**Kick-off: wind-up crawling caterpillar**

Toy and gift shops want a small wind-up toy that needs no batteries and that a child can hold in the palm. We will make a clockwork caterpillar that crawls across a table while its body draws together and stretches out again, with its back rising into a hump each time. It has a head with two feelers and a segmented back. Planned volume is 200,000 a year. It is a cheap product.

Targets:

- **Movement:** each hump shortens and lengthens the body by 7 mm, about twice a second. Fully wound, the drive gives 0.5 N along the body before friction.
- **Run:** one winding by hand lasts at least 10 s and takes the toy at least 100 mm over a smooth, level table.
- **Size:** it fits a pack of 100 × 50 × 35 mm inside, at every point of its movement and with everything that sticks out.
- **Mass:** no more than 25 g.
- **Pull:** the winding grip, each feeler, whatever the toy runs on, and the tail pulled straight back from the head must each bear 90 N without coming off.
- **Overwinding:** a child's fingers can put 0.025 N m on the winding grip, even when the toy is fully wound. That must not damage it.
- **Rough play:** dragging it backwards over the table with 20 N must not break it.
- **Looks:** seen from above, the back stays closed over the works throughout the movement.

The toy is used indoors and dry. It mates with nothing outside itself. We don't plan to repair it, but the line must be able to put it together quickly and without adjustment.

Processes, suppliers and the way it works inside are open. I would like to see the weak points named along with the proposal, so that we know what to test first.

**Design reasoning**

**One spring, one stroke**

The toy has to hump and to travel, and one small spring must pay for both. I could drive an axle and lift the back with a separate cam, but that takes two outputs from one motor. If the body itself shortens and stretches, and each half can only roll forward, one 7 mm stroke does everything. The front holds while the tail is drawn up, then the tail holds while the head is pushed on.

A crank of 3.85 mm radius with a 27 mm link gives exactly 7.7 mm before play, because the link's post stands at the crank's height, 13.5 mm above the table. Play takes 0.7 mm of it or more, so a radius of 3.5 mm could leave only 6.3 mm at the body. The crank pulls and pushes. A plain cam only pushes and would need a return spring, which takes its force out of the 0.5 N.

The one-way wheels are 12 mm over soft tyres. A ratchet of 28 teeth lets an axle roll back π × 12 / 28 = 1.35 mm at most before its pawl catches. Both axles can lose that in every stroke. Play in the link's eyes, the crank's bearing and the motor's cradle takes 0.4 + 0.1 + 0.2 = 0.7 mm more, so 7.7 − 2.7 − 0.7 = 4.3 mm is left before the axles and pawls take up theirs. With 20 teeth it would be 3.2 mm, and 30 strokes would end at 97 mm, short of the target.

**How much spring, how much gearing**

The mainspring is a stainless strip, 0.105 × 4 × 353 mm, in a 12 mm pocket around a 4.2 mm core. Wound solid it makes 18.3 turns, and unwound against the wall 10.3, so it takes about 8 turns. Fully wound it is 7.3 turns beyond its free shape: 193,000 × 4 × 0.105³ / 12 × 2π × 7.3 / 353 gives 9.7 N mm. I count on 6 useful turns.

A crank straight on the arbor would make 6 strokes, 46 mm at best. A 40-tooth wheel on an 8-tooth pinion makes 30 strokes and leaves 9.7 / 5 / 3.85 = 0.50 N. A ratio of 8 would leave 0.31 N, which misses the target. So would a strip of 0.1 mm, with 8.7 N mm and 0.45 N.

Left alone, the spring would empty itself at once. I gear up by 32:8 and 26:8 more, 65 to 1 in all, to a six-pointed star that rocks a small fork. At two strokes a second the star makes 26 turns a second and the fork swings 156 times, and its inertia holds the pace. An air vane would be simpler, but at a 3 mm radius its tip moves at 0.5 m/s, where 10 mm² of blade feels about 1.5 µN. The star has some 0.15 N mm to be braked. Holding the knob stops the toy, so there is no stop lever.

A clutch on the arbor has two arms that click in a ratchet inside the main gear, so winding doesn't turn the train. The spring's outer end is a claw in one of three undercut notches in the pocket's wall. I estimate that it slips to the next notch at 11 to 19 N mm, above the full wind and below the 25 N mm of a child's fingers.

**Sliding without jamming**

A tongue of the rear chassis, 7 × 1.8 mm, runs in straps of the front chassis. The link pulls 9.4 mm above it and 6.9 mm beside it, so the guide must be long. Over about 20 mm in height and 24 mm sideways, at a friction of 0.2, the loss is 2 × 0.2 × (9.4/20 + 6.9/24) = 30%. A guide of 6.5 mm would jam. About 0.35 N is left, and I estimate that crawling takes 0.05 N. The front axle passes between the tongue, whose top is at 5.0 mm, and the motor, whose underside is at 7.2 mm.

**The back**

A soft moulded back looks tempting. But it needs sides to hide the works, and those resist. Two sides of TPE with a modulus of 20 MPa, 1 mm thick, 10 mm deep and curved to a radius of 16 mm, take 2 × 20 × 167 × 7 / (π × 16³) = 3.6 N to close by 7 mm, far more than I have. Two rigid arches hinged at the top cost only their weight. As the body closes, their hinge rises from about 24 to 27 mm. The rear arch has a stepped-in skirt that slides under the front one and closes the wedge between them.

**Keeping it in one piece**

If the tail is pulled, the end of a slot in the tongue meets a fin under the motor 0.2 mm beyond the stroke. Beside the slot the tongue carries 90 / (4.6 × 1.8) = 11 MPa in plain tension. But the pull enters well above it and bends the chassis, so I let the kerbs run back to the shell's screws and put a gusset at its post. The tongue also bows, and I expect the link to take about half the load.

A feeler leans 25°, so 90 N straight up bends its 3 mm stem with 90 × 2.5 = 225 N mm. Dry nylon at 70 MPa bears 4.5 × 70 = 315 N mm in full yield. Moist nylon bears less and will straighten, which shortens the lever. The stem runs through the head, flatted only at its inner end, and is heat-staked there. A pull on the knob ends at a collar on the arbor, which bears on the spring cover with 27 MPa. A wheel needs 90 / (π × 1.5 × 4) = 5 MPa of grip along its knurl.

**Materials and making**

At 200,000 a year every plastic piece is injection moulded, mostly with 1 to 1.1 mm walls and with draft on the faces. Shells, arches and wheels are glossy ABS. The front chassis is tough nylon, which bends where ABS breaks. The rear chassis is acetal, as it slides and carries the link's stud. In the clockwork, acetal and nylon alternate, so no gear meshes with its own material. Bearings are plain moulded holes with a drop of oil. Arbor, axles and pawl pins are cold-headed or cut from wire, knurled and plated, and only the four 1.7 × 6 screws are bought. There are no cables.

**Putting it together**

The spring is pushed from its winder into the cover, whose wall then holds it. Partition, arbor with clutch, gears and gear case follow from one side; then the knob is pressed on and the crank staked. Each chassis gets its pawl and wheels. The tongue slides in, and the motor drops from above with its fin through the slot. The link goes over both studs, which are staked. The arches are staked to their shells and clicked together, and the whole back is lowered, with a slot open at the rim passing over the arbor. Four screws from below close it. They also open it again, but the staked link stays.

**Check against the brief**

- **Stroke:** not shown yet; the crank gives 7.7 mm, and play leaves 2 × 3.85 − 0.7 = 7.0 mm at the body, with nothing for moulding tolerances or for the tilt of crank shaft and tongue in their clearances. That loss has to be worked out, and the crank lengthened to cover it.
- **Force:** to be tested; about 0.5 N before friction, fully wound, with nothing to spare. A strip only 0.002 mm too thin costs nearly 5% of it and misses the target. The strip must be thicker, also for the longer crank, with its full wind still below the claw's 11 N mm.
- **Pace and run time:** to be tested; 30 strokes at two a second make 15 s.
- **Distance:** 129 mm at the ratchets' worst and with that play, if the tyres don't slip. But axles and pawls have 0.2 mm each in their holes, which can take 2 × (0.2 + 0.2 × 6 / 4.2) = 1.0 mm more per stroke and leave 100 mm, so closer holes or finer teeth are needed. Grip on slick tables is to be tested.
- **Size:** met, 86.4 mm stretched, 41.9 mm over the knob, 31.0 mm over the feelers. The hump stays just below them.
- **Mass:** about 20 g by estimate, to be weighed.
- **Pull on knob, feelers and wheels:** missed by the tyres, which are only stretched on: 0.3 / 4.9 = 6% of stretch frees them, and a child can choke on one. They must be moulded onto the wheels and bond to them, which takes a dearer tool; the rim's shape for it has to be worked out. That bond and the rest are to be tested, above all the grip of the knurls.
- **Pull on the tail:** to be tested, with no margin. Without the link's help the rear chassis yields at about 90 N. The link's share has to be calculated, and the chassis strengthened if it falls short.
- **Overwinding:** to be tested; it rests on the claw slipping.
- **Dragging backwards:** to be tested. If one pawl takes it all, the ratchet sees 20 × 6 / 4.2 = 29 N on 0.9 mm², about 32 MPa, close to what ABS bears.
- **Closed back:** missed by a little. Narrow gaps stay around the hinge's tab; whether they may stay is a question to the buyer. The tail's shell starts 7.5 mm ahead of its arch's pins, as with 1 mm less a slit of about 0.4 mm would open behind the rear arch at full stretch.
- **Assembly:** no step needs adjustment, as blind bores set the wheels' play and depth stops the staked heads. The time it takes is to be tested.
- **Cost:** not costed.

I see two more weak spots; the buyer must say whether the second may stay. Held by the head with the tail pushed down, the front chassis yields at an estimated 4 N. A child pushes harder, and a broken chassis sheds small pieces. The nylon makes it bend first, but the need is still missed: it must be tied to its shell behind the head too. Where the tie finds room between wheels and motor, and what the chassis then bears, has to be worked out. The acetal tongue is no stronger: at full stretch its slot reaches 0.3 mm past the last strap, 41 mm from the tail's end, and there it yields at 65 × 4.6 × 1.8² / 6 / 41 = 4 N. So it must become thicker, or a stop higher up between the two bodies must take the push; what fits, and what it bears, is still to be found. It must bend there and not break, which is to be tested. And a tug on the hump can unclick the top hinge, which goes in with about 6 N. The arches stay on their staked pins and can be clicked together again.

Not yet in the model below:

- **Holding up its release:** the tyres moulded onto their wheels, the tie between the front chassis and its shell, the thicker tongue or the stop that spares it, the longer crank, the thicker mainspring, and the closer holes or finer teeth.

design.py (build123d, millimetres) builds the pieces and their assembly, and ends with product, the parts list, where each made piece names the folder of its shop programs. Its other words: bodies: what moves as one, the first standing still; joins: how the copies of a body hold; joints: a tree, each at 0 in the pose drawn; stops: copies that meet at the end of a range; loops: pins that close a linkage; couples: gears, screws, belts and cables; followers: pushed along until they touch; rolls: how it runs on the floor; springs: their two ends; order: each copy with the way it comes from, and how far; show: about six seconds of the product at work; along: threaded on before the wire is fixed; pushed: stays until it is moved on; limbs: a latch, tab or flap that bends as part of its piece; yearly: how many are made in a year; spec: the ratings, loads, sizes and flows of such a product. Part 1 of 2:

FILE: design.py
"""Wind-up crawling caterpillar: four shells, two chassis on one-way wheels, and a clockwork that draws them together and apart."""

import functools
import math
from bisect import bisect
from itertools import accumulate

from build123d import *


# x runs from the nose to the tail; the knob is on -y, the toy's left; it crawls toward -x.
SIDES = (-1, 1)
PLAY = 0.2  # on the diameter of a pivot
FINE_PLAY = 0.1  # on the diameter of a clockwork bearing
PRESS = 0.08  # on the diameter of a press fit, plastic in plastic
KNURL_PRESS = 0.02  # where a knurled pin or axle bites into plastic
HUB_PRESS = 0.06  # acetal hubs on the cross-knurled arbor
SLIP = 0.1  # on the diameter of a peg that only locates
END_PLAY = 0.15
LEAD_IN = 0.3
POINT = 0.2  # on the ends of thin shafts and pins
DRAFT = 1
AXLE_D, ARBOR_D = 1.5, 1.8

# Shells. A dome is (middle x, reach forward, reach back, half width, top); a barrel is rows of (x, half width, top).
WALL = 1.1
RIM = 4
SKIN_BASE = 1
SKIN_DRAFT = 1.5
CROWN_FLAT = 0.3
HEAD = (12.1, 11.3, 12.5, 14.3, 25.5)
HEAD_PLAN = 2.25  # fullness of an outline: 2 is an ellipse, more is squarer
HEAD_FORM = (2.4, 4.8)  # fullness of the crown and of the flank
MOUTH_Z, SMILE_RISE, SMILE_SPREAD = 11.9, 3.3, 85
LIP_H, LIP_PROUD, CHIN_PROUD = 1.9, 0.45, 0.25
FIRST_SEGMENT = [(16, 10.6, 22), (20.7, 12.4, 24.2), (25.4, 13.3, 25.1), (30.1, 13.4, 25), (34.8, 12.8, 24.2)]
FRONT_SHELL_END = 33.5
BARREL_FORM = (2.3, 4.4)
FOURTH_SEGMENT = [(-8, 12.4, 22), (-3.5, 13.2, 23), (1, 13.5, 23.3), (5.5, 13.1, 22.4), (10, 11.2, 20)]  # from the rear pivot, as all of the rear body
REAR_SHELL_START = -7.5  # still under the rear arch's edge at full stretch
TAIL = (14.5, 13, 10.3, 14, 21.2)
TAIL_PLAN = 2.7
TAIL_FORM = (2.3, 3.7)
FURROW, FURROW_LEAN, FURROW_FALL, FURROW_R = (22.9, 13), 5, 40, 1.6  # across the tail's end: its corner, the slopes of its back and its ledge, and the blend between them
FOOT_ROOT, FOOT_TIP, FOOT_Z = 3.8, 1.9, 1.5
FRONT_FEET, REAR_FEET = (13.2, 29), (-1.2, 14.2)
SLOT_W = 2.3
BEAD_W, BEAD_Y = 1.3, 13.2  # raised edge behind the arbor's slot
FRONT_PIVOT, REAR_PIVOT = (29.3, 10), (61.5, 8.7)
ARCH_PIN_D, ARCH_PIN_Y, ARCH_PIN_POINT = 2.5, 15.2, 0.5
ARCH_HEAD_D, ARCH_HEAD_T, ARCH_HEAD_R = 3.6, 0.6, 0.5
COLLAR_D, COLLAR_Y = 4.4, 13.4
POST_D, PEG_D, PEG_L, BOSS_D = 2.6, 1.8, 2.8, 3.8
FRONT_POST, REAR_POST = (6.4, 0, 17), (3, 0, 15.5)
FRONT_SCREWS, REAR_SCREWS = [(14, side * 9.7) for side in SIDES], [(14.5, side * 6) for side in SIDES]
SCREW_D, SCREW_L, SCREW_HEAD_D, SCREW_HEAD_T, PILOT_D = 1.7, 6, 3.2, 1.4, 1.4  # pan-head screw for plastics
HOLD_DOWN_X, HOLD_DOWN_W, RIB = (20, 30.5), 6, 0.9

# Antennae and knob
ANTENNA_AT = (8.8, 7.3, 23.3)
ANTENNA_LEAN, ANTENNA_TURN = 25, 121
ANTENNA_L, BALL_D, STEM_D, NECK_R = 5.9, 4.8, 3, 1
KNEE_R, ANTENNA_PEG_L, ANTENNA_BOSS_D = 3, 3.8, 5.2
ANTENNA_FLAT, ANTENNA_FLAT_L, ANTENNA_HEAD_D, ANTENNA_HEAD_T, ANTENNA_HEAD_R = 1, 1.6, 4.4, 0.9, 0.5
KNOB_D, KNOB_L, KNOB_R, KNOB_Y = 6.5, 7.5, 1.1, -18.6
KNOB_NECK_D, KNOB_NECK_L, KNOB_BORE_L = 4.2, 1.5, 7.9
KNOB_RIBS, KNOB_FLUTE_D, KNOB_FLUTE_DEPTH = 20, 0.7, 0.15

# Arches, each from its own pivot and upright as it is moulded
FRONT_TILT, REAR_TILT = 18, -17
ARCH_BASE = -6
FRONT_ARCH = [(-4.5, 14.8, 15.6), (0.3, 15.1, 19), (5.1, 15.5, 21.2), (9.9, 15.4, 22), (14.7, 14.4, 21.2)]
REAR_ARCH = [(-12, 14.9, 21.9), (-8.2, 15.5, 22.6), (-4.4, 15.5, 21.3), (-0.6, 15.1, 18.3), (3.2, 14.8, 14.4)]
SKIRT = [(-19, 13.5, 19), (-13.5, 13.8, 19.9), (-8, 13.8, 20)]
EAR_R = 2.8
FRONT_ARCH_SEAM, FRONT_ARCH_HEM = 10.9, -3.1
FRONT_ARCH_THROAT, FRONT_ARCH_LEAN = 1.5, 21  # where the front edge leaves the ear, and how far it leans forward
REAR_ARCH_SEAM, REAR_ARCH_THROAT, REAR_ARCH_LEAN = -11, -0.8, 2
SKIRT_CORNER = (-18, -0.5)
HINGE_ON_FRONT = (12, 18.8)
SEAM_KNEE, SEAM_RELIEF = 18.3, 20  # above the hinge both seams are cut back
TAB_W, TAB_REACH, NOTCH_W, NOTCH_REACH = 10.4, 0.8, 10.8, 1.4
LUG_R, STUB_D, STUB_L = 2, 2, 1.4
JAW_BARB, JAW_LAND, JAW_FLARE = 0.3, 1, 25  # the lugs' mouths are so much narrower than the stubs, whatever the fold

FLOOR_T = 1.1
FLOOR_Z = RIM + FLOOR_T
HEAD_FLOOR, TAIL_FLOOR = (12, 10, 11.5, 12.7), (14.5, 6, 5.5, 9.6)
TAIL_WINDOW = (13, 9, 4.4)  # middle, length and width
GUSSET_L = 8  # at the foot of the tail's post, which a pull on the shell bends
RAIL_Y, CHEEK_T, KERB_Z = 6.6, 2, 7.2
FRONT_KERB, REAR_KERB = (22.2, 45.3), (-8.4, 12.3)  # pushed together by hand, their facing ends meet 0.4 beyond the crank's stroke
FRONT_CHASSIS_END, REAR_CHASSIS_START = FRONT_KERB[1], REAR_KERB[0]
TONGUE_W, TONGUE_T, TONGUE_Z, TONGUE_TIP, TONGUE_ROOT, CHANNEL_START = 7, 1.8, 3.2, -39.8, -1, 13.7
FIN_L, FIN_W, FIN_GAP, TONGUE_SLOT_W = 3.6, 1.8, 0.2, 2.4  # pulled apart by hand, the end of the tongue's slot meets the motor's fin before the link is tight
STRAP_T = 1
LOWER_STRAPS, UPPER_STRAPS = [(22.2, 24.7), (42.8, FRONT_CHASSIS_END)], [(25.2, 27.6), (37, 42.3)]  # far apart, as the link pulls above and beside the tongue
CUP_D, CUP_BORE_D, CUP_DEPTH = 5.5, 3.5, 1.5
SCREW_Z = RIM + CUP_DEPTH
CUP_Z = SCREW_Z + FLOOR_T
SKID_X, SKID_L, SKID_W, SKID_Z = 5.4, 6.2, 2.9, 0.6
CRADLE_X, CRADLE_Z, CRADLE_GAP = (16.4, 19.5), 10.5, 0.1
SADDLE_R = 7.4  # about the arbor, where the left kerb passes under the spring's drum
FRONT_AXLE, REAR_AXLE = 29, -2
AXLE_CHEEK_L, AXLE_CHEEK_Z = 5, 7.9
WHEEL_D, WHEEL_W, WHEEL_RIM_D, WHEEL_BEAD, WHEEL_HUB_D, WHEEL_HUB_L = 12, 2, 9.8, 0.3, 4, 2.05
HUB_CAP_D, HUB_CAP_T = 3.4, 0.8
WHEEL_RECESS_D, RATCHET_RECESS_D, BEAD_LAND, TYRE_STRETCH = 7.8, 6.1, 0.5, 0.3
AXLE_Z = WHEEL_D / 2
WHEEL_Y = RAIL_Y + END_PLAY + WHEEL_HUB_L
AXLE_L = 2 * (WHEEL_Y + WHEEL_W)
RATCHET_TEETH, RATCHET_TIP_R, RATCHET_ROOT_R = 28, 4.5, 3.9
PAWL_PIVOT, PAWL_TOUCH = (7.6, 3.6), 70  # from the axle
PAWL_ARM_T, PAWL_HEEL_W, PAWL_HEEL_L, PAWL_LIFT, PAWL_STOP_Z = 0.85, 1, 3.8, 13, 6.6
PAWL_TIP_T, PAWL_DROP = 1.7, 1.5
LEVER_T, EYE_D = 1.1, 4.6  # the thickness of pawls and link, and the pawls' eye
LINK_EYE_D = 4.2  # also the crank's end; small enough to pass over the front chassis' kerb and axle cheek
PIN_D, PIN_TIP_L, PIN_SHOULDER_D, PIN_HEAD_D, PIN_HEAD_T, PIN_HEAD_R = 2, 1.9, 2.4, 3.6, 0.6, 0.3  # the link's moulded studs have the same shoulder and head
PIN_SHOULDER_L = LEVER_T + 2 * END_PLAY
CRANK_HUB_D, STAKE_D, STAKE_DEPTH = 5.4, 4, 0.5
CRANK_R, CRANK_T, LINK_L, LINK_W, LINK_POST_Z = 3.85, 2, 27, 2.4, 13.5  # play takes up to 0.7 of the stroke

# Clockwork. Its plan is seen from the knob, with the arbor at the origin; its levels rise from the gear case's back toward the knob.
ARBOR_AT, MOTOR_Y = (18, 13.5), 4
ARBOR_END = MOTOR_Y - KNOB_Y - KNOB_NECK_L + KNOB_BORE_L  # it bottoms in the knob
ARBOR_COLLAR_D, ARBOR_COLLAR_T = 2.8, 0.5
CASE_WALL = 1
CASE_PLAN = [(-8, -7.5, 2), (4.6, -7.5, 2), (6.4, -6.3, 2), (23, -6.3, 2), (23, 7.6, 2), (-8, 7.6, 5.4)]  # corners and their radii
CASE_PINS, CASE_PIN_D, CASE_BOSS_D = [(-6, -5.6), (11, 5.8), (21.1, 5.7)], 1.4, 3.2
DOWELS = [(7.5, 5.5), (21.1, -4.5)]  # locate the partition on the cover
GEAR_ROOM_TOP = 4.9
SPRING_FLOOR = GEAR_ROOM_TOP + CASE_WALL
SPRING_ROOM_TOP = 10.2
LID_T, NOTCH_LID_T = 1.4, 0.9  # over the spring, where the arbor's collar bears when the knob is pulled, and over the pocket's notches
MOTOR_W = SPRING_ROOM_TOP + LID_T
CLUTCH_TOP = SPRING_ROOM_TOP - 0.1
CASE_PIN_TOP = 8.2
OIL_WINDOW_AT, OIL_WINDOW = (15.2, -0.1), (10, 8.2, 2)  # in the cover, over the fast pivots
HOOK_W, HOOK_BARB_W, HOOK_BARB = 4, 2, 0.5
HOOK_CATCH = -SPRING_FLOOR - SLIP
LOW_LEVEL, HIGH_LEVEL, FACE_W, MAIN_FACE_W = 1.25, 2.65, 1.1, 1.4
MODULE, PRESSURE_ANGLE, SHIFT, BACKLASH = 0.3, 20, 0.3, 0.06
LONG_TOOTH = 0.07  # on the wheels' tips and off the pinions' roots: the contact ratio stays 1.2 while the centres open by 0.1
MAIN_TEETH, CRANK_GEAR_TEETH, THIRD_TEETH, PINION_TEETH, PINION_TIP_R = 40, 32, 26, 8, 1.55
THIRD_WAY, ESCAPE_WAY, FORK_WAY, FORK_DISTANCE = -5, 45, -60, 4.5
JOURNAL_D, SHOULDER_D, CRANK_SHAFT_D, CRANK_FLAT, MAIN_HUB_D = 1.6, 2.6, 3.2, 1.1, 3.5
GATE_POCKET_L, GATE_POCKET_W, GATE_POCKET_DEPTH = 1.4, 1.2, 0.5  # in the hubs of main gear and clutch, which run close on every face
MAIN_POCKET_R, CLUTCH_POCKET_R = 0.5, 1.3  # the clutch's stops short of its bore, which grips the arbor
STAR_TEETH, STAR_TIP_R, STAR_ROOT_R, STAR_LAND = 6, 3.1, 1.65, 4
PALLET_D, PALLET_R, PALLET_SPAN, FORK_BOB_D, FORK_BOB_AT = 0.9, 3.1, 45, 2.6, (2.8, -0.5)
CLICK_TEETH, CLICK_TIP_R, CLICK_ROOT_R, CLICK_RIM_R, CLICK_FLOOR = 12, 4.05, 4.65, 5.4, 3.45
CLUTCH_TIP_R, CLICK_AHEAD = 4.4, 9
CLUTCH_CORE_D, CLUTCH_ARM_R, CLUTCH_ARM_T, CLUTCH_ARM_FROM, CLUTCH_ARM_TO, CLUTCH_SLOT_W = 4.2, 3.1, 0.8, 15, 135, 1
SPRING_T, SPRING_W, SPRING_TURNS, SPRING_POCKET_D, SPRING_OUTER_R = 0.105, 4, 14, 12, 5.8
SPRING_FREE_TURNS, SPRING_END_FREE_R = 11, 10  # as it is coiled: its eye at size, its last half turn wider than the pocket
SPRING_NOSE_R, SPRING_CLAW_R, SPRING_CLAW_TURN, SPRING_TAILS = 0.5, 0.45, 120, (0.3, 0.3)
SLIP_NOTCHES, SLIP_DEPTH, SLIP_UNDERCUT, SLIP_RAMP = 3, 0.8, 20, 22  # the claw holds the full wind of 9.7 N mm, and is drawn out of its notch at 11 to 19
SLIP_BULGE_R, SLIP_BULGE_AT = 2.2, (5.5, 0.4)


def polar(r, angle, about=(0, 0)):
    return (about[0] + r * math.cos(math.radians(angle)), about[1] + r * math.sin(math.radians(angle)))


def slope(angle):
    return math.tan(math.radians(angle))


def turned(point, angle):
    return polar(math.hypot(*point), math.degrees(math.atan2(point[1], point[0])) + angle)


def pinion_turn(wheel_turn, teeth, way):
    """How a pinion stands that lies that way from its wheel and meshes with it."""
    return (way + 180 + 180 / PINION_TEETH + (way - wheel_turn) * teeth / PINION_TEETH) % (360 / PINION_TEETH)


def body_length(crank):
    """From the crank's axis to the link's post."""
    along, up = polar(CRANK_R, crank)
    return along + math.sqrt(LINK_L ** 2 - (ARBOR_AT[1] + up - LINK_POST_Z) ** 2)


# Places that follow from the sizes
CRANK_AT = (MODULE * (MAIN_TEETH + PINION_TEETH) / 2, 0)
THIRD_AT = polar(MODULE * (CRANK_GEAR_TEETH + PINION_TEETH) / 2, THIRD_WAY, CRANK_AT)
ESCAPE_AT = polar(MODULE * (THIRD_TEETH + PINION_TEETH) / 2, ESCAPE_WAY, THIRD_AT)
FORK_AT = polar(FORK_DISTANCE, FORK_WAY, ESCAPE_AT)
CRANK_TURN = pinion_turn(0, MAIN_TEETH, 0)
THIRD_TURN = pinion_turn(CRANK_TURN, CRANK_GEAR_TEETH, THIRD_WAY)
ESCAPE_TURN = pinion_turn(THIRD_TURN, THIRD_TEETH, ESCAPE_WAY)
CRANK_PIN = polar(CRANK_R, CRANK_TURN, (ARBOR_AT[0] + CRANK_AT[0], ARBOR_AT[1]))
LINK_TURN = math.degrees(math.asin((LINK_POST_Z - CRANK_PIN[1]) / LINK_L))
LINK_END = polar(LINK_L, LINK_TURN, CRANK_PIN)
STROKE_IN = body_length(CRANK_TURN) - body_length(180)
CRANK_Y = MOTOR_Y + PLAY
LINK_Y = CRANK_Y + CRANK_T + END_PLAY
HINGE = tuple(p + d for p, d in zip(FRONT_PIVOT, turned(HINGE_ON_FRONT, -FRONT_TILT)))
HINGE_ON_REAR = turned((HINGE[0] - REAR_PIVOT[0], HINGE[1] - REAR_PIVOT[1]), REAR_TILT)
CASE_FRONT, CASE_REAR, CASE_BOTTOM, CASE_STEP, CASE_TOP = CASE_PLAN[0][0], CASE_PLAN[3][0], CASE_PLAN[0][1], CASE_PLAN[3][1], CASE_PLAN[4][1]
PAWL_STOP = -PAWL_HEEL_W / 2 * math.cos(math.radians(PAWL_LIFT)) - PAWL_HEEL_L * math.sin(math.radians(PAWL_LIFT))  # from the pawl's pivot
CLAW_TIP = polar(SPRING_TAILS[1], 90 - SPRING_CLAW_TURN, polar(SPRING_CLAW_R, 180 - SPRING_CLAW_TURN, (SPRING_OUTER_R + SPRING_CLAW_R, 0)))
FIN_X = UPPER_STRAPS[1][0] - CRADLE_GAP - FIN_L
STROKE_OUT = 2 * CRANK_R - STROKE_IN
SPRING_NOSE = (CLUTCH_CORE_D / 2 - SPRING_NOSE_R, 0)
SLOT_TURN = math.degrees(math.asin((SPRING_NOSE_R + CLUTCH_SLOT_W / 2) / SPRING_NOSE[0]))
SIDE = Plane.XZ  # sketches of side views; its normal points to the knob


def evenly(points, count):
    """Points at even steps along a fine line."""
    run = [0, *accumulate(math.dist(a, b) for a, b in zip(points, points[1:]))]
    spots = [(bisect(run, s := run[-1] * k / count) - 1, s) for k in range(1, count)]
    between = [tuple(u + (v - u) * (s - run[i]) / (run[i + 1] - run[i]) for u, v in zip(points[i], points[i + 1])) for i, s in spots]
    return [points[0], *between, points[-1]]


def girth(half, high, form, z):
    """A lobe's half width at height z above its base: drafted below, round above."""
    return (half - slope(SKIN_DRAFT) * z) * max(1 - (z / high) ** form[1], 0) ** (1 / form[0])


def flank(half, high, form, count, start=0):
    """A lobe's side up to its crown, as (half width, height)."""
    heights = [high - (high - start) * (1 - k / 300) ** 3 for k in range(301)]
    return evenly([(girth(half, high, form, z), z) for z in heights], count)


@functools.cache
def barrel(rows, base, inset=0):
    """A segment's lobe, lofted along x through hoops."""
    hoops = []
    for (x, half, top), before, after in zip(rows, (rows[0], *rows), (*rows[1:], rows[-1])):
        drop = inset * math.hypot(1, (after[2] - before[2]) / (after[0] - before[0]))  # keeps the wall even where the back slopes
        side = flank(half - inset, top - drop - base, BARREL_FORM, 12)
        line = [(x, -y, base + z) for y, z in side] + [(x, y, base + z) for y, z in side[-2::-1]]
        hoops.append(Wire([Edge.make_spline(line, parameters=list(range(len(line)))), Edge.make_line(line[-1], line[0])]))
    return Solid.make_loft(hoops)


def oval_points(fore, aft, half, plan, seam=0):
    """A dome's outline in plan, about its middle."""
    full = lambda v: math.copysign(abs(v) ** (2 / plan), v)
    ways = [polar(1, seam + k / 2) for k in range(721)]
    return evenly([((aft if c > 0 else fore) * full(c), half * full(s)) for c, s in ways], 28)[:-1]


def ring(points):
    return Wire([Edge.make_spline(points, periodic=True, parameters=list(range(len(points) + 1)))])


def oval(x, fore, aft, half, plan, seam=0):
    return Face(ring([(x + u, y, 0) for u, y in oval_points(fore, aft, half, plan, seam)]))


def up_to_crown(half, high, form, count, start=0):
    """A dome's flank, which ends on a small flat."""
    return [*flank(half, high, form, count, start)[:-1], (CROWN_FLAT, high)]


def head(inset):
    """Three lofts, one on the other: the chin, which stands proud in front, the lip, and above the smile the face."""
    x, fore, aft, half, top = HEAD[0], *(v - inset for v in HEAD[1:])
    high, bands = top - SKIN_BASE, ([], [], [])
    for u, y in oval_points(fore, aft, half, HEAD_PLAN):
        way = abs(math.degrees(math.atan2(y, -u)))
        mouth = MOUTH_Z - inset / 2 - SKIN_BASE + SMILE_RISE * math.sin(math.radians(min(way, 90))) ** 2
        fade = half / fore * math.cos(min(way / SMILE_SPREAD, 1) ** 2 * math.pi / 2) ** 2
        chin = [(girth(half, high, HEAD_FORM, z := (mouth - LIP_H) * k / 3) + fade * (LIP_PROUD + CHIN_PROUD * (1 - (k / 3) ** 3)), z) for k in range(4)]
        lip = [(girth(half, high, HEAD_FORM, z := mouth - LIP_H * (1 - k / 3)) + fade * LIP_PROUD * (1 - (k / 3) ** 3), z) for k in range(4)]
        for band, side in zip(bands, (chin, lip, up_to_crown(half, high, HEAD_FORM, 12, mouth))):
            band.append([(x + u * r / half, y * r / half, SKIN_BASE + z) for r, z in side])
    lofts = [[ring(list(points)) for points in zip(*band)] for band in bands]
    return Solid(Shell([Face(lofts[0][0]), *(Shell.make_loft(rings).face() for rings in lofts), Face(lofts[-1][-1])]))


def tail(inset):
    """A dome with a furrow across its end."""
    x, fore, aft, half, top = TAIL[0], *(v - inset for v in TAIL[1:])
    plan = oval_points(fore, aft, half, TAIL_PLAN, seam=180)
    dome = Solid.make_loft([ring([(x + u * r / half, y * r / half, SKIN_BASE + z) for u, y in plan]) for r, z in up_to_crown(half, top - SKIN_BASE, TAIL_FORM, 18)])
    corner = polar(-inset, 25, FURROW)
    with BuildPart() as furrow:
        with BuildSketch(SIDE) as section:
            Polygon(polar(8, 90 + FURROW_LEAN, corner), corner, polar(5, -FURROW_FALL, corner), polar(10, 50, corner), align=None)
            fillet(section.vertices().sort_by_distance((*corner, 0))[0], FURROW_R + inset)
        extrude(amount=half, both=True)
    return dome.cut(furrow.part)


@functools.cache
def front_skin(inset=0):
    """Head and first segment, outside or by so much further in."""
    return head(inset).fuse(barrel(tuple(FIRST_SEGMENT), SKIN_BASE - 0.3, inset))


@functools.cache
def rear_skin(inset=0):
    """Fourth segment and tail."""
    return tail(inset).fuse(barrel(tuple(FOURTH_SEGMENT), SKIN_BASE - 0.3, inset))


def rim_line(start, end, feet):
    """A shell's lower edge in side view, with its feet."""
    points = [(start, RIM)]
    for x in feet:
        points += [(x - FOOT_ROOT / 2, RIM), (x - FOOT_TIP / 2, FOOT_Z), (x + FOOT_TIP / 2, FOOT_Z), (x + FOOT_ROOT / 2, RIM)]
    return points + [(end, RIM)]


def shell_outline(start, end, feet):
    """Side view to which a shell is trimmed; its open end has draft."""
    with BuildSketch() as outline:
        Polygon(*rim_line(start, end, feet), (end - 30 * slope(DRAFT), RIM + 30), (start + 30 * slope(DRAFT), RIM + 30), align=None)
        fillet(outline.vertices().group_by(Axis.Y)[0], 0.9)
    return SIDE * outline.sketch


def shell_bosses(post, screws):
    """Bosses under a shell's roof, cored to the wall: one takes the peg of the chassis' post, two take screws."""
    with BuildPart() as bosses:
        with BuildSketch(Plane(origin=post)):
            Circle(BOSS_D / 2)
        extrude(amount=10, taper=-0.6)
        with Locations(post):
            Hole((PEG_D + SLIP) / 2)
        with BuildSketch(Plane.XY.offset(CUP_Z)), Locations(*screws):
            Circle(BOSS_D / 2)
        extrude(amount=20, taper=-0.6)
        with BuildSketch(Plane.XY.offset(CUP_Z)), Locations(*screws):
            Circle(PILOT_D / 2)
        extrude(amount=20, taper=0.55, mode=Mode.SUBTRACT)
    return bosses.part


def staked_head(diameter, height, rounding):
    """What the hot tool makes of a pin's end; it stands on z = 0."""
    head = Solid.make_cylinder(diameter / 2, height)
    return head.fillet(rounding, [head.edges().sort_by(Axis.Z)[-1]])


def stake_stock(head, diameter, point):
    """The length of pointed pin that melts into that head."""
    return head.volume / (math.pi * diameter ** 2 / 4) + 2 * point ** 2 / diameter


def arch_pins(x, z, staked):
    """The two pins that an arch's ears turn on, each on a collar. Once the ears are on, their points are heat-staked into heads, against a depth stop that leaves the ears free."""
    head = staked_head(ARCH_HEAD_D, ARCH_HEAD_T, ARCH_HEAD_R)
    stock = stake_stock(head, ARCH_PIN_D, ARCH_PIN_POINT)
    with BuildPart() as pins:
        with BuildSketch(SIDE), Locations((x, z)):
            Circle(ARCH_PIN_D / 2)
        extrude(amount=ARCH_PIN_Y if staked else ARCH_PIN_Y + stock, both=True)
        if staked:
            with Locations(*[Plane((x, side * ARCH_PIN_Y, z), z_dir=(0, side, 0)) for side in SIDES]):
                add(head)
        else:
            chamfer(pins.edges().filter_by(GeomType.CIRCLE), ARCH_PIN_POINT)
        with BuildSketch(SIDE), Locations((x, z)):
            Circle(COLLAR_D / 2)
        extrude(amount=COLLAR_Y, both=True)
    return pins.part


def arbor_slot():
    """Open at the rim, so that the shell drops over the arbor."""
    flare = (ARBOR_AT[1] + 2) * slope(DRAFT)
    with BuildSketch() as slot:
        with BuildLine():
            x, z, r = *ARBOR_AT, SLOT_W / 2
            Polyline((x - r, z), (x - r - flare, -2), (x + r + flare, -2), (x + r, z))
            ThreePointArc((x + r, z), (x, z + r), (x - r, z))
        make_face()
    return SIDE.offset(9) * slot.sketch


def antenna_places():
    return [Location((ANTENNA_AT[0], side * ANTENNA_AT[1], ANTENNA_AT[2]), (0, 0, side * ANTENNA_TURN)) for side in SIDES]


def antenna_seat():
    """The hole for an antenna, about its knee: flared for the stem, and with a flat that sets the way it leans."""
    with BuildPart() as seat:
        extrude(Plane.XY.offset(-ANTENNA_PEG_L - 0.1) * peg_section(SLIP), ANTENNA_PEG_L)
        with BuildSketch(SIDE):
            r, ledge = (STEM_D + SLIP) / 2, ANTENNA_FLAT_L - ANTENNA_PEG_L
            Polygon((0, ledge), (r, ledge), (r, -0.6), (r + LEAD_IN, 3), (0, 3), align=None)
        revolve(axis=Axis.Z)
    return seat.part


def make_front_shell(staked=True):
    """Head and first segment."""
    with BuildPart() as fittings:
        add(shell_bosses(FRONT_POST, FRONT_SCREWS))  # the left screw's boss also backs the motor's lid
        with BuildSketch(Plane.XY.offset(CUP_Z + 0.5)):  # ribs that tie the screws' bosses to the wall
            with Locations(*[(x, y + math.copysign(BOSS_D - 0.5, y)) for x, y in FRONT_SCREWS]):
                Rectangle(RIB, BOSS_D)
        extrude(amount=14, taper=-0.6)
        with BuildSketch(Plane.XY.offset(ANTENNA_AT[2] - ANTENNA_PEG_L)):
            with Locations(*[(place.position.X, place.position.Y) for place in antenna_places()]):
                Circle(ANTENNA_BOSS_D / 2)
        extrude(amount=8, taper=-DRAFT)
        with BuildSketch(Plane.XY.offset(ARBOR_AT[1] + CASE_TOP + CRADLE_GAP)):  # ribs that hold the motor down
            with Locations(*[(x, 0) for x in HOLD_DOWN_X]):
                Rectangle(RIB, HOLD_DOWN_W)
        extrude(amount=6, taper=-0.6)
    with BuildPart() as shell:
        add(front_skin())
        with BuildSketch(SIDE.offset(BEAD_Y - 2.5)), Locations((ARBOR_AT[0] + SLOT_W / 2 + BEAD_W / 2 - 0.3, ARBOR_AT[1] + 0.6)):
            Trapezoid(BEAD_W + 1.2, 12, 90 - DRAFT, align=(Align.CENTER, Align.MAX))
        extrude(amount=2.5)
        add(arch_pins(*FRONT_PIVOT, staked))
        extrude(shell_outline(-5, FRONT_SHELL_END, FRONT_FEET), 20, both=True, mode=Mode.INTERSECT)
        add(front_skin(WALL).cut(fittings.part), mode=Mode.SUBTRACT)
        extrude(arbor_slot(), 8, mode=Mode.SUBTRACT)
        with Locations(*antenna_places()):
            add(antenna_seat(), mode=Mode.SUBTRACT)
    return shell.part


def make_rear_shell(staked=True):
    """Fourth segment and tail."""
    bosses = shell_bosses(REAR_POST, REAR_SCREWS)
    with BuildPart() as shell:
        add(rear_skin())
        add(arch_pins(0, REAR_PIVOT[1], staked))
        extrude(shell_outline(REAR_SHELL_START, 30, REAR_FEET), 20, both=True, mode=Mode.INTERSECT)
        add(rear_skin(WALL).cut(bosses), mode=Mode.SUBTRACT)
    return shell.part


def front_arch_edge(height):
    """The front arch's leaning front edge, at that height."""
    return (FRONT_ARCH_THROAT - (height - EAR_R) * slope(FRONT_ARCH_LEAN), height)


def front_arch_outline(tab=False):
    """Side view of the front arch with its ear; across the tab it reaches over the hinge."""
    knee = (FRONT_ARCH_SEAM - (SEAM_KNEE - FRONT_ARCH_HEM) * slope(DRAFT), SEAM_KNEE)
    if tab:
        knee = polar(TAB_REACH, FRONT_TILT, HINGE_ON_FRONT)
    with BuildSketch() as outline:
        with BuildLine():
            Polyline((0, -EAR_R), (FRONT_ARCH_SEAM, FRONT_ARCH_HEM), knee, polar(7, 90 + SEAM_RELIEF, knee), front_arch_edge(25), front_arch_edge(EAR_R), (0, EAR_R))
            ThreePointArc((0, EAR_R), (-EAR_R, 0), (0, -EAR_R))
        make_face()
    return SIDE * outline.sketch


def front_arch_trim():
    with BuildPart() as trim:
        extrude(front_arch_outline(), 40, both=True)
        extrude(front_arch_outline(tab=True), TAB_W / 2, both=True)
    return trim.part


def jaw_opening():
    """Side view of a lug's bore and its mouth. It opens to the rear: the arches lean on each other, and so press the stubs away from it."""
    half = (STUB_D - JAW_BARB) / 2
    lip = [(0, half), (JAW_LAND, half), polar(LUG_R - JAW_LAND + 0.5, JAW_FLARE, (JAW_LAND, half))]
    with BuildSketch() as opening, Locations(HINGE_ON_FRONT):
        Circle((STUB_D + PLAY) / 2)
        Polygon(*[(a, -b) for a, b in lip], *lip[::-1], align=None)
    return SIDE * opening.sketch


def make_front_arch():
    u, w = HINGE_ON_FRONT
    with BuildPart() as lugs:
        with BuildSketch(SIDE.offset(TAB_W / 2 - WALL)):
            with BuildLine():
                Polyline((u - LUG_R, w), (u - LUG_R - 0.3, w + 2.2), (u, w + 2.2), (u, w + LUG_R))
                ThreePointArc((u, w + LUG_R), (u + LUG_R, w), (u - LUG_R, w))
            make_face()
        extrude(amount=WALL)
        mirror(about=Plane.XZ)
    with BuildPart() as arch:
        add(barrel(tuple(FRONT_ARCH), ARCH_BASE))
        add(front_arch_trim(), mode=Mode.INTERSECT)
        add(barrel(tuple(FRONT_ARCH), ARCH_BASE, WALL), mode=Mode.SUBTRACT)
        add(lugs.part)
        with BuildSketch(SIDE):
            Circle((ARCH_PIN_D + PLAY) / 2)
        extrude(amount=20, both=True, mode=Mode.SUBTRACT)
        extrude(jaw_opening(), TAB_W / 2 + 0.1, both=True, mode=Mode.SUBTRACT)  # the lower jaws spring over the stubs
    return arch.part


def rear_arch_hem(u):
    """The rear arch's lower edge, which runs straight from the skirt's corner to the ear."""
    return (u, -EAR_R + (SKIRT_CORNER[1] + EAR_R) * u / SKIRT_CORNER[0])


def rear_arch_seam(height, back=0):
    return (REAR_ARCH_SEAM + back + height * slope(DRAFT), height)


def rear_arch_outline():
    """Side view of the rear arch with its skirt and ear."""
    knee = rear_arch_seam(SEAM_KNEE + 0.7)
    with BuildSketch() as outline:
        with BuildLine():
            Polyline((0, EAR_R), (REAR_ARCH_THROAT, EAR_R), polar(23, 90 + REAR_ARCH_LEAN, (REAR_ARCH_THROAT, EAR_R)), polar(7, 90 - SEAM_RELIEF, knee), knee, SKIRT_CORNER, (0, -EAR_R))
            ThreePointArc((0, -EAR_R), (EAR_R, 0), (0, EAR_R))
        make_face()
    return SIDE * outline.sketch


@functools.cache
def rear_arch_skin(inset=0):
    """The arch's lobe behind its seam, and the stepped-in skirt ahead of it."""
    seam = Plane((REAR_ARCH_SEAM + inset, 0, 0), z_dir=(1, 0, -slope(DRAFT)))
    lobe = barrel(tuple(REAR_ARCH), ARCH_BASE, inset).split(seam, Keep.TOP)
    skirt = barrel(tuple(SKIRT), ARCH_BASE + 0.3, inset).split(seam, Keep.BOTTOM)
    return lobe.fuse(skirt)


def notch_outline():
    """Side view of the notch that takes the front arch's tab and lugs."""
    u, w = HINGE_ON_REAR
    edge = polar(NOTCH_REACH, REAR_TILT, HINGE_ON_REAR)
    with BuildSketch() as outline:
        Polygon((u - 6, w - 4), (edge[0], w - 4), edge, polar(7, 90 + REAR_TILT, edge), (u - 6, w + 7), align=None)
    return SIDE * outline.sketch


def make_rear_arch():
    u, w = HINGE_ON_REAR
    with BuildPart() as cheeks:
        with BuildSketch(SIDE.offset(NOTCH_W / 2)):
            Polygon((u - 2, w - 1.5), (u + 1.5, w - 1.5), (u + 2.6, w + 4), (u - 2, w + 4), align=None)
        extrude(amount=WALL)
        mirror(about=Plane.XZ)
    with BuildPart() as stubs:
        with BuildSketch(SIDE.offset(NOTCH_W / 2 - STUB_L)), Locations((u, w)):
            Circle(STUB_D / 2)
        extrude(amount=STUB_L + 0.3)
        mirror(about=Plane.XZ)
    with BuildPart() as arch:
        add(rear_arch_skin())
        extrude(rear_arch_outline(), 20, both=True, mode=Mode.INTERSECT)
        add(rear_arch_skin(WALL).cut(cheeks.part), mode=Mode.SUBTRACT)
        extrude(notch_outline(), NOTCH_W / 2, both=True, mode=Mode.SUBTRACT)
        add(stubs.part)
        with BuildSketch(SIDE):
            Circle((ARCH_PIN_D + PLAY) / 2)
        extrude(amount=20, both=True, mode=Mode.SUBTRACT)
    return arch.part


def peg_section(play=0):
    """The flatted end of an antenna; the flat faces away from the lean."""
    return Rot(0, 0, 180) * flatted(STEM_D + play, ANTENNA_FLAT + play / 2)


def make_antenna(staked=True):
    """A ball on a leaning stem of tough nylon, which bends before it parts. The stem runs through the head at its full thickness, and is heat-staked inside; the origin is its knee."""
    ball, flat_top = polar(ANTENNA_L, 90 - ANTENNA_LEAN), ANTENNA_FLAT_L - ANTENNA_PEG_L
    head = Plane((0, 0, -ANTENNA_PEG_L), z_dir=(0, 0, -1)) * staked_head(ANTENNA_HEAD_D, ANTENNA_HEAD_T, ANTENNA_HEAD_R)
    with BuildPart() as antenna:
        with BuildLine(SIDE) as stem:
            FilletPolyline((0, flat_top), (0, 0), ball, radius=KNEE_R)
        with BuildSketch(Plane.XY.offset(flat_top)):
            Circle(STEM_D / 2)
        sweep(path=stem.line)
        with Locations(Location((ball[0], 0, ball[1]), (0, ANTENNA_LEAN, 0))):
            Sphere(BALL_D / 2)
        fillet(antenna.faces().filter_by(GeomType.SPHERE)[0].edges().filter_by(lambda edge: edge.is_closed and edge.length > STEM_D), NECK_R)
        stock = 0 if staked else head.volume / peg_section().area
        extrude(Plane.XY.offset(flat_top) * peg_section(), -ANTENNA_FLAT_L - stock)
        if staked:
            add(head)
        else:
            chamfer(antenna.faces().sort_by(Axis.Z)[0].edges(), POINT)
    return antenna.part


def make_knob():
    taper = KNOB_L * slope(DRAFT)
    with BuildPart() as knob:
        Cone(KNOB_D / 2, KNOB_D / 2 - taper, KNOB_L, align=(Align.CENTER, Align.CENTER, Align.MIN))
        fillet(knob.edges().filter_by(GeomType.CIRCLE), KNOB_R)
        with PolarLocations((KNOB_D + KNOB_FLUTE_D) / 2 - KNOB_FLUTE_DEPTH, KNOB_RIBS, 180 / KNOB_RIBS):
            Cylinder(KNOB_FLUTE_D / 2, KNOB_L, rotation=(0, -DRAFT, 0), align=(Align.CENTER, Align.CENTER, Align.MIN), mode=Mode.SUBTRACT)
        Cylinder(KNOB_NECK_D / 2, KNOB_NECK_L, align=(Align.CENTER, Align.CENTER, Align.MAX))
        with Locations((0, 0, -KNOB_NECK_L)):
            Cylinder((ARBOR_D - HUB_PRESS) / 2, KNOB_BORE_L, align=(Align.CENTER, Align.CENTER, Align.MIN), mode=Mode.SUBTRACT)
        chamfer(knob.edges().group_by(Axis.Z)[0], LEAD_IN)
    return knob.part


def upright(x0, x1, y0, y1, top, round_top=0):
    """A drafted block that stands on a chassis floor; its sizes hold at the floor."""
    with BuildPart() as block:
        with BuildSketch(Plane.XY.offset(FLOOR_Z)), Locations(((x0 + x1) / 2, (y0 + y1) / 2)):
            Rectangle(x1 - x0, abs(y1 - y0))
        extrude(amount=top - FLOOR_Z, taper=0.6)
        if round_top:
            fillet(block.edges().group_by(Axis.Z)[-1].filter_by(Axis.Y), round_top)
    return block.part


def running_gear(axle, kerb, post, screws):
    """What both chassis carry: kerbs, cheeks for the axle, a post and a stop for the pawl, and a pegged post and two cups for the shell."""
    pawl = axle + PAWL_PIVOT[0]
    with BuildPart() as gear:
        with BuildSketch(Plane(origin=post)):
            Circle(POST_D / 2)
        extrude(amount=FLOOR_Z - post[2], taper=-0.6)
        with Locations(post):
            Cylinder(PEG_D / 2, PEG_L, align=(Align.CENTER, Align.CENTER, Align.MIN))
        chamfer(gear.edges().group_by(Axis.Z)[-1], LEAD_IN)
        for side in SIDES:
            add(upright(*kerb, side * (RAIL_Y - CHEEK_T), side * RAIL_Y, KERB_Z))
            add(upright(axle - AXLE_CHEEK_L / 2, axle + AXLE_CHEEK_L / 2, side * (RAIL_Y - CHEEK_T), side * RAIL_Y, AXLE_CHEEK_Z, 1.8))
        add(upright(pawl - EYE_D / 2 - 0.1, pawl + EYE_D / 2 + 0.1, -RAIL_Y, CHEEK_T - RAIL_Y, AXLE_Z + PAWL_PIVOT[1] + EYE_D / 2, 2))
        with Locations((pawl + PAWL_STOP, -RAIL_Y, RIM)):
            Box(WALL, 2 * (END_PLAY + PAWL_ARM_T), PAWL_STOP_Z - RIM, align=(Align.MAX, Align.CENTER, Align.MIN))
        with BuildSketch(Plane.XY.offset(FLOOR_Z)), Locations(*screws):
            Circle(CUP_D / 2)
        extrude(amount=CUP_Z - FLOOR_Z)
    return gear.part


def chassis_holes(axle, screws):
    with BuildPart() as holes:
        with BuildSketch(SIDE), Locations((axle, AXLE_Z)):
            Circle((AXLE_D + PLAY) / 2)
        extrude(amount=RAIL_Y + 1, both=True)
        with BuildSketch(SIDE.offset(RAIL_Y + 1)), Locations((axle + PAWL_PIVOT[0], AXLE_Z + PAWL_PIVOT[1])):
            Circle((PIN_D - KNURL_PRESS) / 2)
        extrude(amount=-CHEEK_T - 1.1)
        with Locations(*[(*place, RIM) for place in screws]):
            Cylinder(CUP_BORE_D / 2, CUP_DEPTH, align=(Align.CENTER, Align.CENTER, Align.MIN))
            Cylinder((SCREW_D + PLAY) / 2, CUP_Z - RIM, align=(Align.CENTER, Align.CENTER, Align.MIN))
    return holes.part


def make_front_chassis():
    x, z = ARBOR_AT
    right, left, flange = MOTOR_Y + CRADLE_GAP, MOTOR_Y - MOTOR_W - CRADLE_GAP, MOTOR_Y - SPRING_FLOOR - CASE_WALL - CRADLE_GAP
    front, rear = x + CASE_FRONT - CRADLE_GAP, x + CASE_REAR + CRADLE_GAP
    with BuildPart() as skid:
        with BuildSketch(Plane.XY.offset(RIM)), Locations((SKID_X, 0)):
            Rectangle(SKID_L, SKID_W)
        extrude(amount=SKID_Z - RIM, taper=3)
        fillet(skid.edges().group_by(Axis.Z)[0].filter_by(Axis.Y), 2.4)
        fillet([e for e in skid.edges() if e.center().Z < RIM - 0.1 and abs(e.center().Y) > 1], 0.6)
    with BuildPart() as neck:  # the kerbs run on to the cradle's walls and the screws' cups, so that the head doesn't hang on the bare floor
        cups = FRONT_SCREWS[0][0]
        for side in SIDES:
            add(upright(cups, FRONT_AXLE, side * (RAIL_Y - CHEEK_T), side * RAIL_Y, KERB_Z))
            add(upright(cups, CRADLE_X[1], side * (RAIL_Y - CHEEK_T), side * (WALL - left), CUP_Z))
        with BuildSketch(SIDE):
            SlotCenterPoint((cups, z), ARBOR_AT, 2 * SADDLE_R)
        extrude(amount=MOTOR_W, mode=Mode.SUBTRACT)
    with BuildPart() as chassis:
        with BuildSketch(Plane.XY.offset(RIM)):
            add(oval(*HEAD_FLOOR, HEAD_PLAN))
            with Locations((HEAD_FLOOR[0], 0)):
                Rectangle(FRONT_CHASSIS_END - HEAD_FLOOR[0], 2 * RAIL_Y, align=(Align.MIN, Align.CENTER))
        extrude(amount=FLOOR_T)
        add(skid.part)
        add(running_gear(FRONT_AXLE, FRONT_KERB, FRONT_POST, FRONT_SCREWS))
        add(neck.part)
        for start, end in LOWER_STRAPS:
            with Locations(((start + end) / 2, 0, RIM)):
                Box(end - start, TONGUE_W + 3, RIM - TONGUE_Z + PLAY / 2 + STRAP_T, align=(Align.CENTER, Align.CENTER, Align.MAX))
        for strap in UPPER_STRAPS:  # the motor sits on them
            add(upright(*strap, 1 - RAIL_Y, RAIL_Y - 1, z + CASE_STEP))
        add(upright(rear - 3, UPPER_STRAPS[1][1], CHEEK_T - RAIL_Y - 0.2, flange, CRADLE_Z))
        add(upright(rear - 4, UPPER_STRAPS[1][1], right, right + WALL, CRADLE_Z))
        add(upright(rear, UPPER_STRAPS[1][1], flange - WALL, right + WALL, CRADLE_Z))
        add(upright(front - WALL, front, flange, right + WALL, CRADLE_Z))
        add(upright(front - WALL, CRADLE_X[1], right, right + WALL, CRADLE_Z))
        add(upright(*CRADLE_X, left - WALL, left, CRADLE_Z))
        add(upright(CHANNEL_START - 1.6, CHANNEL_START - 0.3, flange, right + 0.5, z + CASE_BOTTOM))
        with Locations((CHANNEL_START, 0, TONGUE_Z + TONGUE_T / 2)):
            Box(FRONT_CHASSIS_END, TONGUE_W + PLAY, TONGUE_T + PLAY, align=(Align.MIN, Align.CENTER, Align.CENTER), mode=Mode.SUBTRACT)
        add(chassis_holes(FRONT_AXLE, FRONT_SCREWS), mode=Mode.SUBTRACT)
    return chassis.part


def link_stud(staked):
    """Moulded in one with what carries it, from whose face at z = 0 it stands. Once the link is on, its point is heat-staked into a head, against a depth stop that leaves the eye free."""
    head = staked_head(PIN_HEAD_D, PIN_HEAD_T, PIN_HEAD_R)
    stock = 0 if staked else stake_stock(head, PIN_SHOULDER_D, LEAD_IN)
    with BuildPart() as stud:
        with BuildSketch(Plane.XY.offset(PIN_SHOULDER_L + stock)):
            Circle(PIN_SHOULDER_D / 2)
        extrude(amount=-stock - PIN_SHOULDER_L - CRANK_T / 2)
        if staked:
            with Locations((0, 0, PIN_SHOULDER_L)):
                add(head)
        else:
            chamfer(stud.edges().sort_by(Axis.Z)[-1], LEAD_IN)
    return stud.part


def make_rear_chassis(staked=True):
    """Floor of the rear body with the slotted guide tongue and the link's post; its kerbs run back to the screws, to carry a pull on the tail."""
    post, slot = LINK_END[0] - REAR_PIVOT[0], FIN_X - STROKE_OUT - FIN_GAP - REAR_PIVOT[0]
    with BuildPart() as chassis:
        with BuildSketch(Plane.XY.offset(TONGUE_Z)), Locations((TONGUE_TIP, 0)):
            Rectangle(TONGUE_ROOT - TONGUE_TIP, TONGUE_W, align=(Align.MIN, Align.CENTER))
        extrude(amount=TONGUE_T)
        chamfer(chassis.edges().group_by(Axis.X)[0], LEAD_IN)
        with BuildSketch(Plane.XY.offset(TONGUE_Z)), Locations((slot, 0)):
            RectangleRounded(FIN_GAP + 2 * CRANK_R + FIN_L + 1, TONGUE_SLOT_W, (TONGUE_SLOT_W - FIN_W) / 2, align=(Align.MIN, Align.CENTER))
        extrude(amount=TONGUE_T, mode=Mode.SUBTRACT)
        with BuildSketch(Plane.XY.offset(RIM)):
            with Locations((REAR_CHASSIS_START, 0)):
                Rectangle(TAIL_FLOOR[0] - REAR_CHASSIS_START, 2 * RAIL_Y, align=(Align.MIN, Align.CENTER))
            add(oval(*TAIL_FLOOR, TAIL_PLAN, seam=180))
            with Locations((TAIL_WINDOW[0], 0)):
                RectangleRounded(*TAIL_WINDOW[1:], 1.5, mode=Mode.SUBTRACT)
        extrude(amount=FLOOR_T)
        add(running_gear(REAR_AXLE, REAR_KERB, REAR_POST, REAR_SCREWS))
        with BuildSketch(Plane.XY.offset(FLOOR_Z)), Locations(REAR_POST[:2]):
            Rectangle(GUSSET_L, FLOOR_T)
        with BuildSketch(Plane(origin=REAR_POST).offset(-1)):
            Rectangle(POST_D - 0.5, FLOOR_T - 0.2)
        loft()
        add(upright(post - EYE_D / 2 - 0.1, post + EYE_D / 2 + 0.1, CRANK_Y - 0.4, CRANK_Y + CRANK_T + 0.07, LINK_POST_Z + EYE_D / 2, 2))
        with Locations(Plane((post, CRANK_Y + CRANK_T, LINK_POST_Z), z_dir=(0, 1, 0))):
            add(link_stud(staked))
        add(chassis_holes(REAR_AXLE, REAR_SCREWS), mode=Mode.SUBTRACT)
    return chassis.part


def rim_profile(radius):
    """The wheel's rim across its width, with the bead that keeps the tyre on."""
    low, high = (WHEEL_W - BEAD_LAND) / 2, (WHEEL_W + BEAD_LAND) / 2
    return [(radius, 0), (radius, low - WHEEL_BEAD), (radius + WHEEL_BEAD, low), (radius + WHEEL_BEAD, high), (radius, high + WHEEL_BEAD), (radius, WHEEL_W)]


def wheel_blank(recess):
    """Rim, web and hub; z points outward from the tyre's inner face. The axle bottoms in the blind bore, which sets the end play."""
    bore, hub, cap = (AXLE_D - KNURL_PRESS) / 2, WHEEL_HUB_D / 2, HUB_CAP_D / 2
    web = [(hub, WHEEL_W / 2), (recess / 2, WHEEL_W / 2), (recess / 2, 0)]
    hub_cap = [(cap, WHEEL_W), (cap - HUB_CAP_T / 2, WHEEL_W + HUB_CAP_T), (0, WHEEL_W + HUB_CAP_T), (0, WHEEL_W)]
    with BuildPart() as wheel:
        with BuildSketch(SIDE):
            Polygon((bore, WHEEL_W), (bore, LEAD_IN - WHEEL_HUB_L), (bore + LEAD_IN, -WHEEL_HUB_L), (hub, -WHEEL_HUB_L), *web, *rim_profile(WHEEL_RIM_D / 2), *hub_cap, align=None)
        revolve(axis=Axis.Z)
    return wheel.part


def make_wheel():
    with BuildPart() as wheel:
        add(wheel_blank(WHEEL_RECESS_D))
    return wheel.part


def make_ratchet_wheel():
    """The left wheel; its saw teeth let it roll forward only."""
    pitch = 360 / RATCHET_TEETH
    with BuildPart() as wheel:
        add(wheel_blank(RATCHET_RECESS_D))
        with BuildSketch():
            Polygon(*[polar(r, PAWL_TOUCH + pitch * (k + part)) for k in range(RATCHET_TEETH) for r, part in ((RATCHET_ROOT_R, 0), (RATCHET_TIP_R, 0), (RATCHET_TIP_R, 0.15))], align=None)
            Circle(RATCHET_RECESS_D / 2, mode=Mode.SUBTRACT)
        extrude(amount=-WHEEL_HUB_L + END_PLAY)
    return wheel.part


def make_tyre():
    with BuildPart() as tyre:
        with BuildSketch(SIDE) as section:
            Polygon(*rim_profile((WHEEL_RIM_D - TYRE_STRETCH) / 2)[::-1], (WHEEL_D / 2, 0), (WHEEL_D / 2, WHEEL_W), align=None)
            fillet(section.vertices().group_by(Axis.X)[-1], 0.4)
        revolve(axis=Axis.Z)
    return tyre.part


def make_pawl():
    """Lies on the ratchet by its weight, with a tip as wide as the teeth; its heel keeps it from swinging over when the toy is turned up."""
    axle = (-PAWL_PIVOT[0], -PAWL_PIVOT[1])
    tip = [polar(RATCHET_TIP_R + 0.9, PAWL_TOUCH - 2.5, axle), polar(RATCHET_ROOT_R + 0.16, PAWL_TOUCH - 2.5, axle), polar(RATCHET_TIP_R + 0.45, PAWL_TOUCH - 15, axle)]
    with BuildPart() as pawl:
        with BuildSketch():
            Polygon((0, 2), *tip, (0, -1.4), align=None)
            Rectangle(PAWL_HEEL_W, PAWL_HEEL_L, align=(Align.CENTER, Align.MAX))
        extrude(amount=PAWL_ARM_T)
        with BuildSketch():  # stands clear of the pin's head
            Polygon((0, 2), *tip, (0, -1.4), align=None)
            Rectangle(PIN_HEAD_D + 0.6, EYE_D, mode=Mode.SUBTRACT)
        extrude(amount=PAWL_TIP_T)
        Cylinder(EYE_D / 2, LEVER_T, align=(Align.CENTER, Align.CENTER, Align.MIN))
        Hole((PIN_SHOULDER_D + PLAY) / 2)
    return pawl.part


def spindle(*steps):
    """A turned shape from (diameter, from, to) steps, with a lead-in at both ends."""
    with BuildPart() as shaft:
        for d, low, high in steps:
            with Locations((0, 0, low)):
                Cylinder(d / 2, high - low, align=(Align.CENTER, Align.CENTER, Align.MIN))
        ends = shaft.edges().filter_by(GeomType.CIRCLE).group_by(Axis.Z)
        chamfer(ends[0] + ends[-1], POINT)
    return shaft.part


def axle_steps():
    return [(AXLE_D, 0, AXLE_L)]


def make_axle():
    """Plain wire, cross-knurled under both wheels."""
    return spindle(*axle_steps())


def arbor_steps():
    collar_top = CLUTCH_TOP + ARBOR_COLLAR_T
    return [(ARBOR_D, -POINT, CLUTCH_TOP), (ARBOR_COLLAR_D, CLUTCH_TOP, collar_top), (ARBOR_D, collar_top, ARBOR_END)]


def make_arbor():
    return spindle(*arbor_steps())


def make_pivot_pin():
    """Holds a pawl; its knurled tip is pressed in up to the shoulder, which sets the end play."""
    with BuildPart() as pin:
        Cylinder(PIN_D / 2, PIN_TIP_L, align=(Align.CENTER, Align.CENTER, Align.MAX))
        chamfer(pin.edges().sort_by(Axis.Z)[0], POINT)
        Cylinder(PIN_SHOULDER_D / 2, PIN_SHOULDER_L, align=(Align.CENTER, Align.CENTER, Align.MIN))
        with Locations((0, 0, PIN_SHOULDER_L)):
            Cylinder(PIN_HEAD_D / 2, PIN_HEAD_T, align=(Align.CENTER, Align.CENTER, Align.MIN))
        fillet(pin.edges().sort_by(Axis.Z)[-1], PIN_HEAD_R)
    return pin.part


def make_screw():
    """Cuts its own thread in a shell's boss."""
    with BuildPart() as screw:
        Cylinder(SCREW_D / 2, SCREW_L, align=(Align.CENTER, Align.CENTER, Align.MAX))
        chamfer(screw.edges().sort_by(Axis.Z)[0], 0.7)
        Cylinder(SCREW_HEAD_D / 2, SCREW_HEAD_T, align=(Align.CENTER, Align.CENTER, Align.MIN))
        fillet(screw.edges().sort_by(Axis.Z)[-1], 0.6)
        with BuildSketch(Plane.XY.offset(SCREW_HEAD_T)), PolarLocations(0, 2, angular_range=180):
            Rectangle(1.8, 0.4)
        extrude(amount=-0.8, mode=Mode.SUBTRACT)
    return screw.part


def flatted(diameter, flat):
    """Section of the crank shaft's end."""
    with BuildSketch() as section:
        Circle(diameter / 2)
        with Locations((flat, 0)):
            Rectangle(diameter, diameter, align=(Align.MIN, Align.CENTER), mode=Mode.SUBTRACT)
    return section.sketch

def crank_shaft_head():
    """The crank shaft's end as it is melted into the crank's countersink, which is at z = 0."""
    return Solid.make_cone(STAKE_D / 2, CRANK_SHAFT_D / 2 - 0.1, STAKE_DEPTH)


def make_crank(staked=True):
    """Driven by the shaft's flat, with a stud for the link."""
    with BuildPart() as crank:
        with BuildSketch():
            Circle(CRANK_HUB_D / 2)
            with Locations((CRANK_R / 2, 0)):
                SlotCenterToCenter(CRANK_R, LINK_EYE_D)
        extrude(amount=CRANK_T)
        extrude(flatted(CRANK_SHAFT_D - PRESS, CRANK_FLAT - PRESS / 2), CRANK_T, mode=Mode.SUBTRACT)
        add(crank_shaft_head(), mode=Mode.SUBTRACT)
        with Locations(Plane((CRANK_R, 0, 0), z_dir=(0, 0, -1))):
            add(link_stud(staked))
    return crank.part


def make_link():
    """Nylon, as it runs on acetal studs."""
    with BuildPart() as link:
        with BuildSketch():
            Rectangle(LINK_L, LINK_W, align=(Align.MIN, Align.CENTER))
            with Locations((0, 0), (LINK_L, 0)):
                Circle(LINK_EYE_D / 2)
                Circle((PIN_SHOULDER_D + PLAY) / 2, mode=Mode.SUBTRACT)
        extrude(amount=LEVER_T)
    return link.part


def case_plan(inset=0):
    with BuildSketch() as plan:
        Polygon(*[corner[:2] for corner in CASE_PLAN], align=None)
        for x, y, radius in CASE_PLAN:
            fillet(plan.vertices().sort_by_distance((x, y, 0))[0], radius)
        if inset:
            offset(amount=-inset)
    return plan.sketch


def bearing_holes(arbor, crank):
    """The five holes that are in line through the case."""
    with BuildSketch() as holes:
        for place, d in (((0, 0), arbor), (CRANK_AT, crank), (THIRD_AT, JOURNAL_D), (ESCAPE_AT, JOURNAL_D), (FORK_AT, JOURNAL_D)):
            with Locations(place):
                Circle((d + FINE_PLAY) / 2)
    return holes.sketch


def make_gear_case():
    """The right half of the motor's case. Its fin drops into the tongue's slot and stands against a strap, where it keeps the tail on and takes half of a pull from the link."""
    with BuildPart() as fin:
        with BuildSketch(Plane.XY.offset(GEAR_ROOM_TOP)), Locations((FIN_X - ARBOR_AT[0], TONGUE_Z + 0.1 - ARBOR_AT[1])):
            Rectangle(FIN_L, ARBOR_AT[1] + CASE_STEP - TONGUE_Z + 0.2, align=Align.MIN)
        extrude(amount=-FIN_W)
        chamfer(fin.edges().group_by(Axis.Y)[0].filter_by(Axis.Z), POINT)
    with BuildPart() as case:
        extrude(Plane.XY.offset(GEAR_ROOM_TOP) * case_plan(), -GEAR_ROOM_TOP, taper=0.6)
        extrude(Plane.XY.offset(GEAR_ROOM_TOP) * case_plan(CASE_WALL - 0.05), CASE_WALL - GEAR_ROOM_TOP, taper=0.6, mode=Mode.SUBTRACT)
        with BuildSketch(Plane.XY.offset(CASE_WALL)), Locations(*CASE_PINS):
            Circle(CASE_BOSS_D / 2)
        extrude(amount=GEAR_ROOM_TOP - CASE_WALL, taper=0.6)
        with BuildSketch(Plane.XY.offset(GEAR_ROOM_TOP)), Locations(*CASE_PINS):
            Circle(CASE_PIN_D / 2)
        extrude(amount=CASE_PIN_TOP - GEAR_ROOM_TOP)
        chamfer(case.edges().group_by(Axis.Z)[-1], POINT)
        extrude(bearing_holes(ARBOR_D, CRANK_SHAFT_D), CASE_WALL, mode=Mode.SUBTRACT)
        add(fin.part)
    return case.part


def make_partition():
    """Parts the gears from the spring; the spring's eye shows through its hole while the clutch goes in."""
    with BuildPart() as partition:
        extrude(case_plan(), CASE_WALL)
        extrude(bearing_holes(CLUTCH_CORE_D + 2 * END_PLAY, JOURNAL_D), CASE_WALL, mode=Mode.SUBTRACT)
        with Locations(*CASE_PINS):
            Hole((CASE_PIN_D + SLIP) / 2)
        with Locations(*DOWELS):
            Cylinder(CASE_PIN_D / 2, 2 * CASE_WALL, align=(Align.CENTER, Align.CENTER, Align.MIN))
        chamfer(partition.edges().group_by(Axis.Z)[-1], POINT)
        with Locations(*hook_planes()):  # notches that let the cover's barbs pass
            Box(2 * HOOK_BARB + 0.1, HOOK_BARB_W + PLAY, 2 * CASE_WALL, mode=Mode.SUBTRACT)
    return partition.part


def slip_notch():
    """The spring's claw hangs on its undercut flank. Overwound, the coil draws the claw out, and it clicks down the ramp of the next notch."""
    r, touch = SPRING_POCKET_D / 2, polar(SPRING_T / 2 + 0.01, -SPRING_CLAW_TURN, CLAW_TIP)
    on_flank = lambda x: (x, touch[1] + (touch[0] - x) * slope(SLIP_UNDERCUT))
    lip = on_flank(SPRING_OUTER_R + SPRING_CLAW_R - 0.1)
    with BuildSketch() as notch:
        Polygon((r - 0.5, 0), (r, 0), lip, on_flank(r + SLIP_DEPTH), polar(r + SLIP_DEPTH, SLIP_RAMP / 3), polar(r - 0.2, SLIP_RAMP), align=None)
    return notch.sketch


def spring_bulges(inset=0):
    """The pocket's wall bulges behind each notch."""
    with BuildSketch() as bulges, PolarLocations(0, SLIP_NOTCHES), Locations(SLIP_BULGE_AT):
        Circle(SLIP_BULGE_R - inset)
    return bulges.sketch


def hook_planes():
    """At both ends of the case: x points outward from its wall."""
    return [Plane((CASE_REAR, 0, 0), x_dir=(1, 0, 0), z_dir=(0, 0, 1)), Plane((CASE_FRONT, 0, 0), x_dir=(-1, 0, 0), z_dir=(0, 0, 1))]


def barb_window():
    """The way through the cover for the steel that forms a hook's barb."""
    with BuildPart() as window:
        with BuildSketch(Plane.XY.offset(HOOK_CATCH)), Locations((0.12, 0)):
            Rectangle(1, HOOK_BARB_W + 0.1, align=(Align.MAX, Align.CENTER))
        extrude(amount=CASE_WALL - HOOK_CATCH, taper=-0.6)
    return window.part
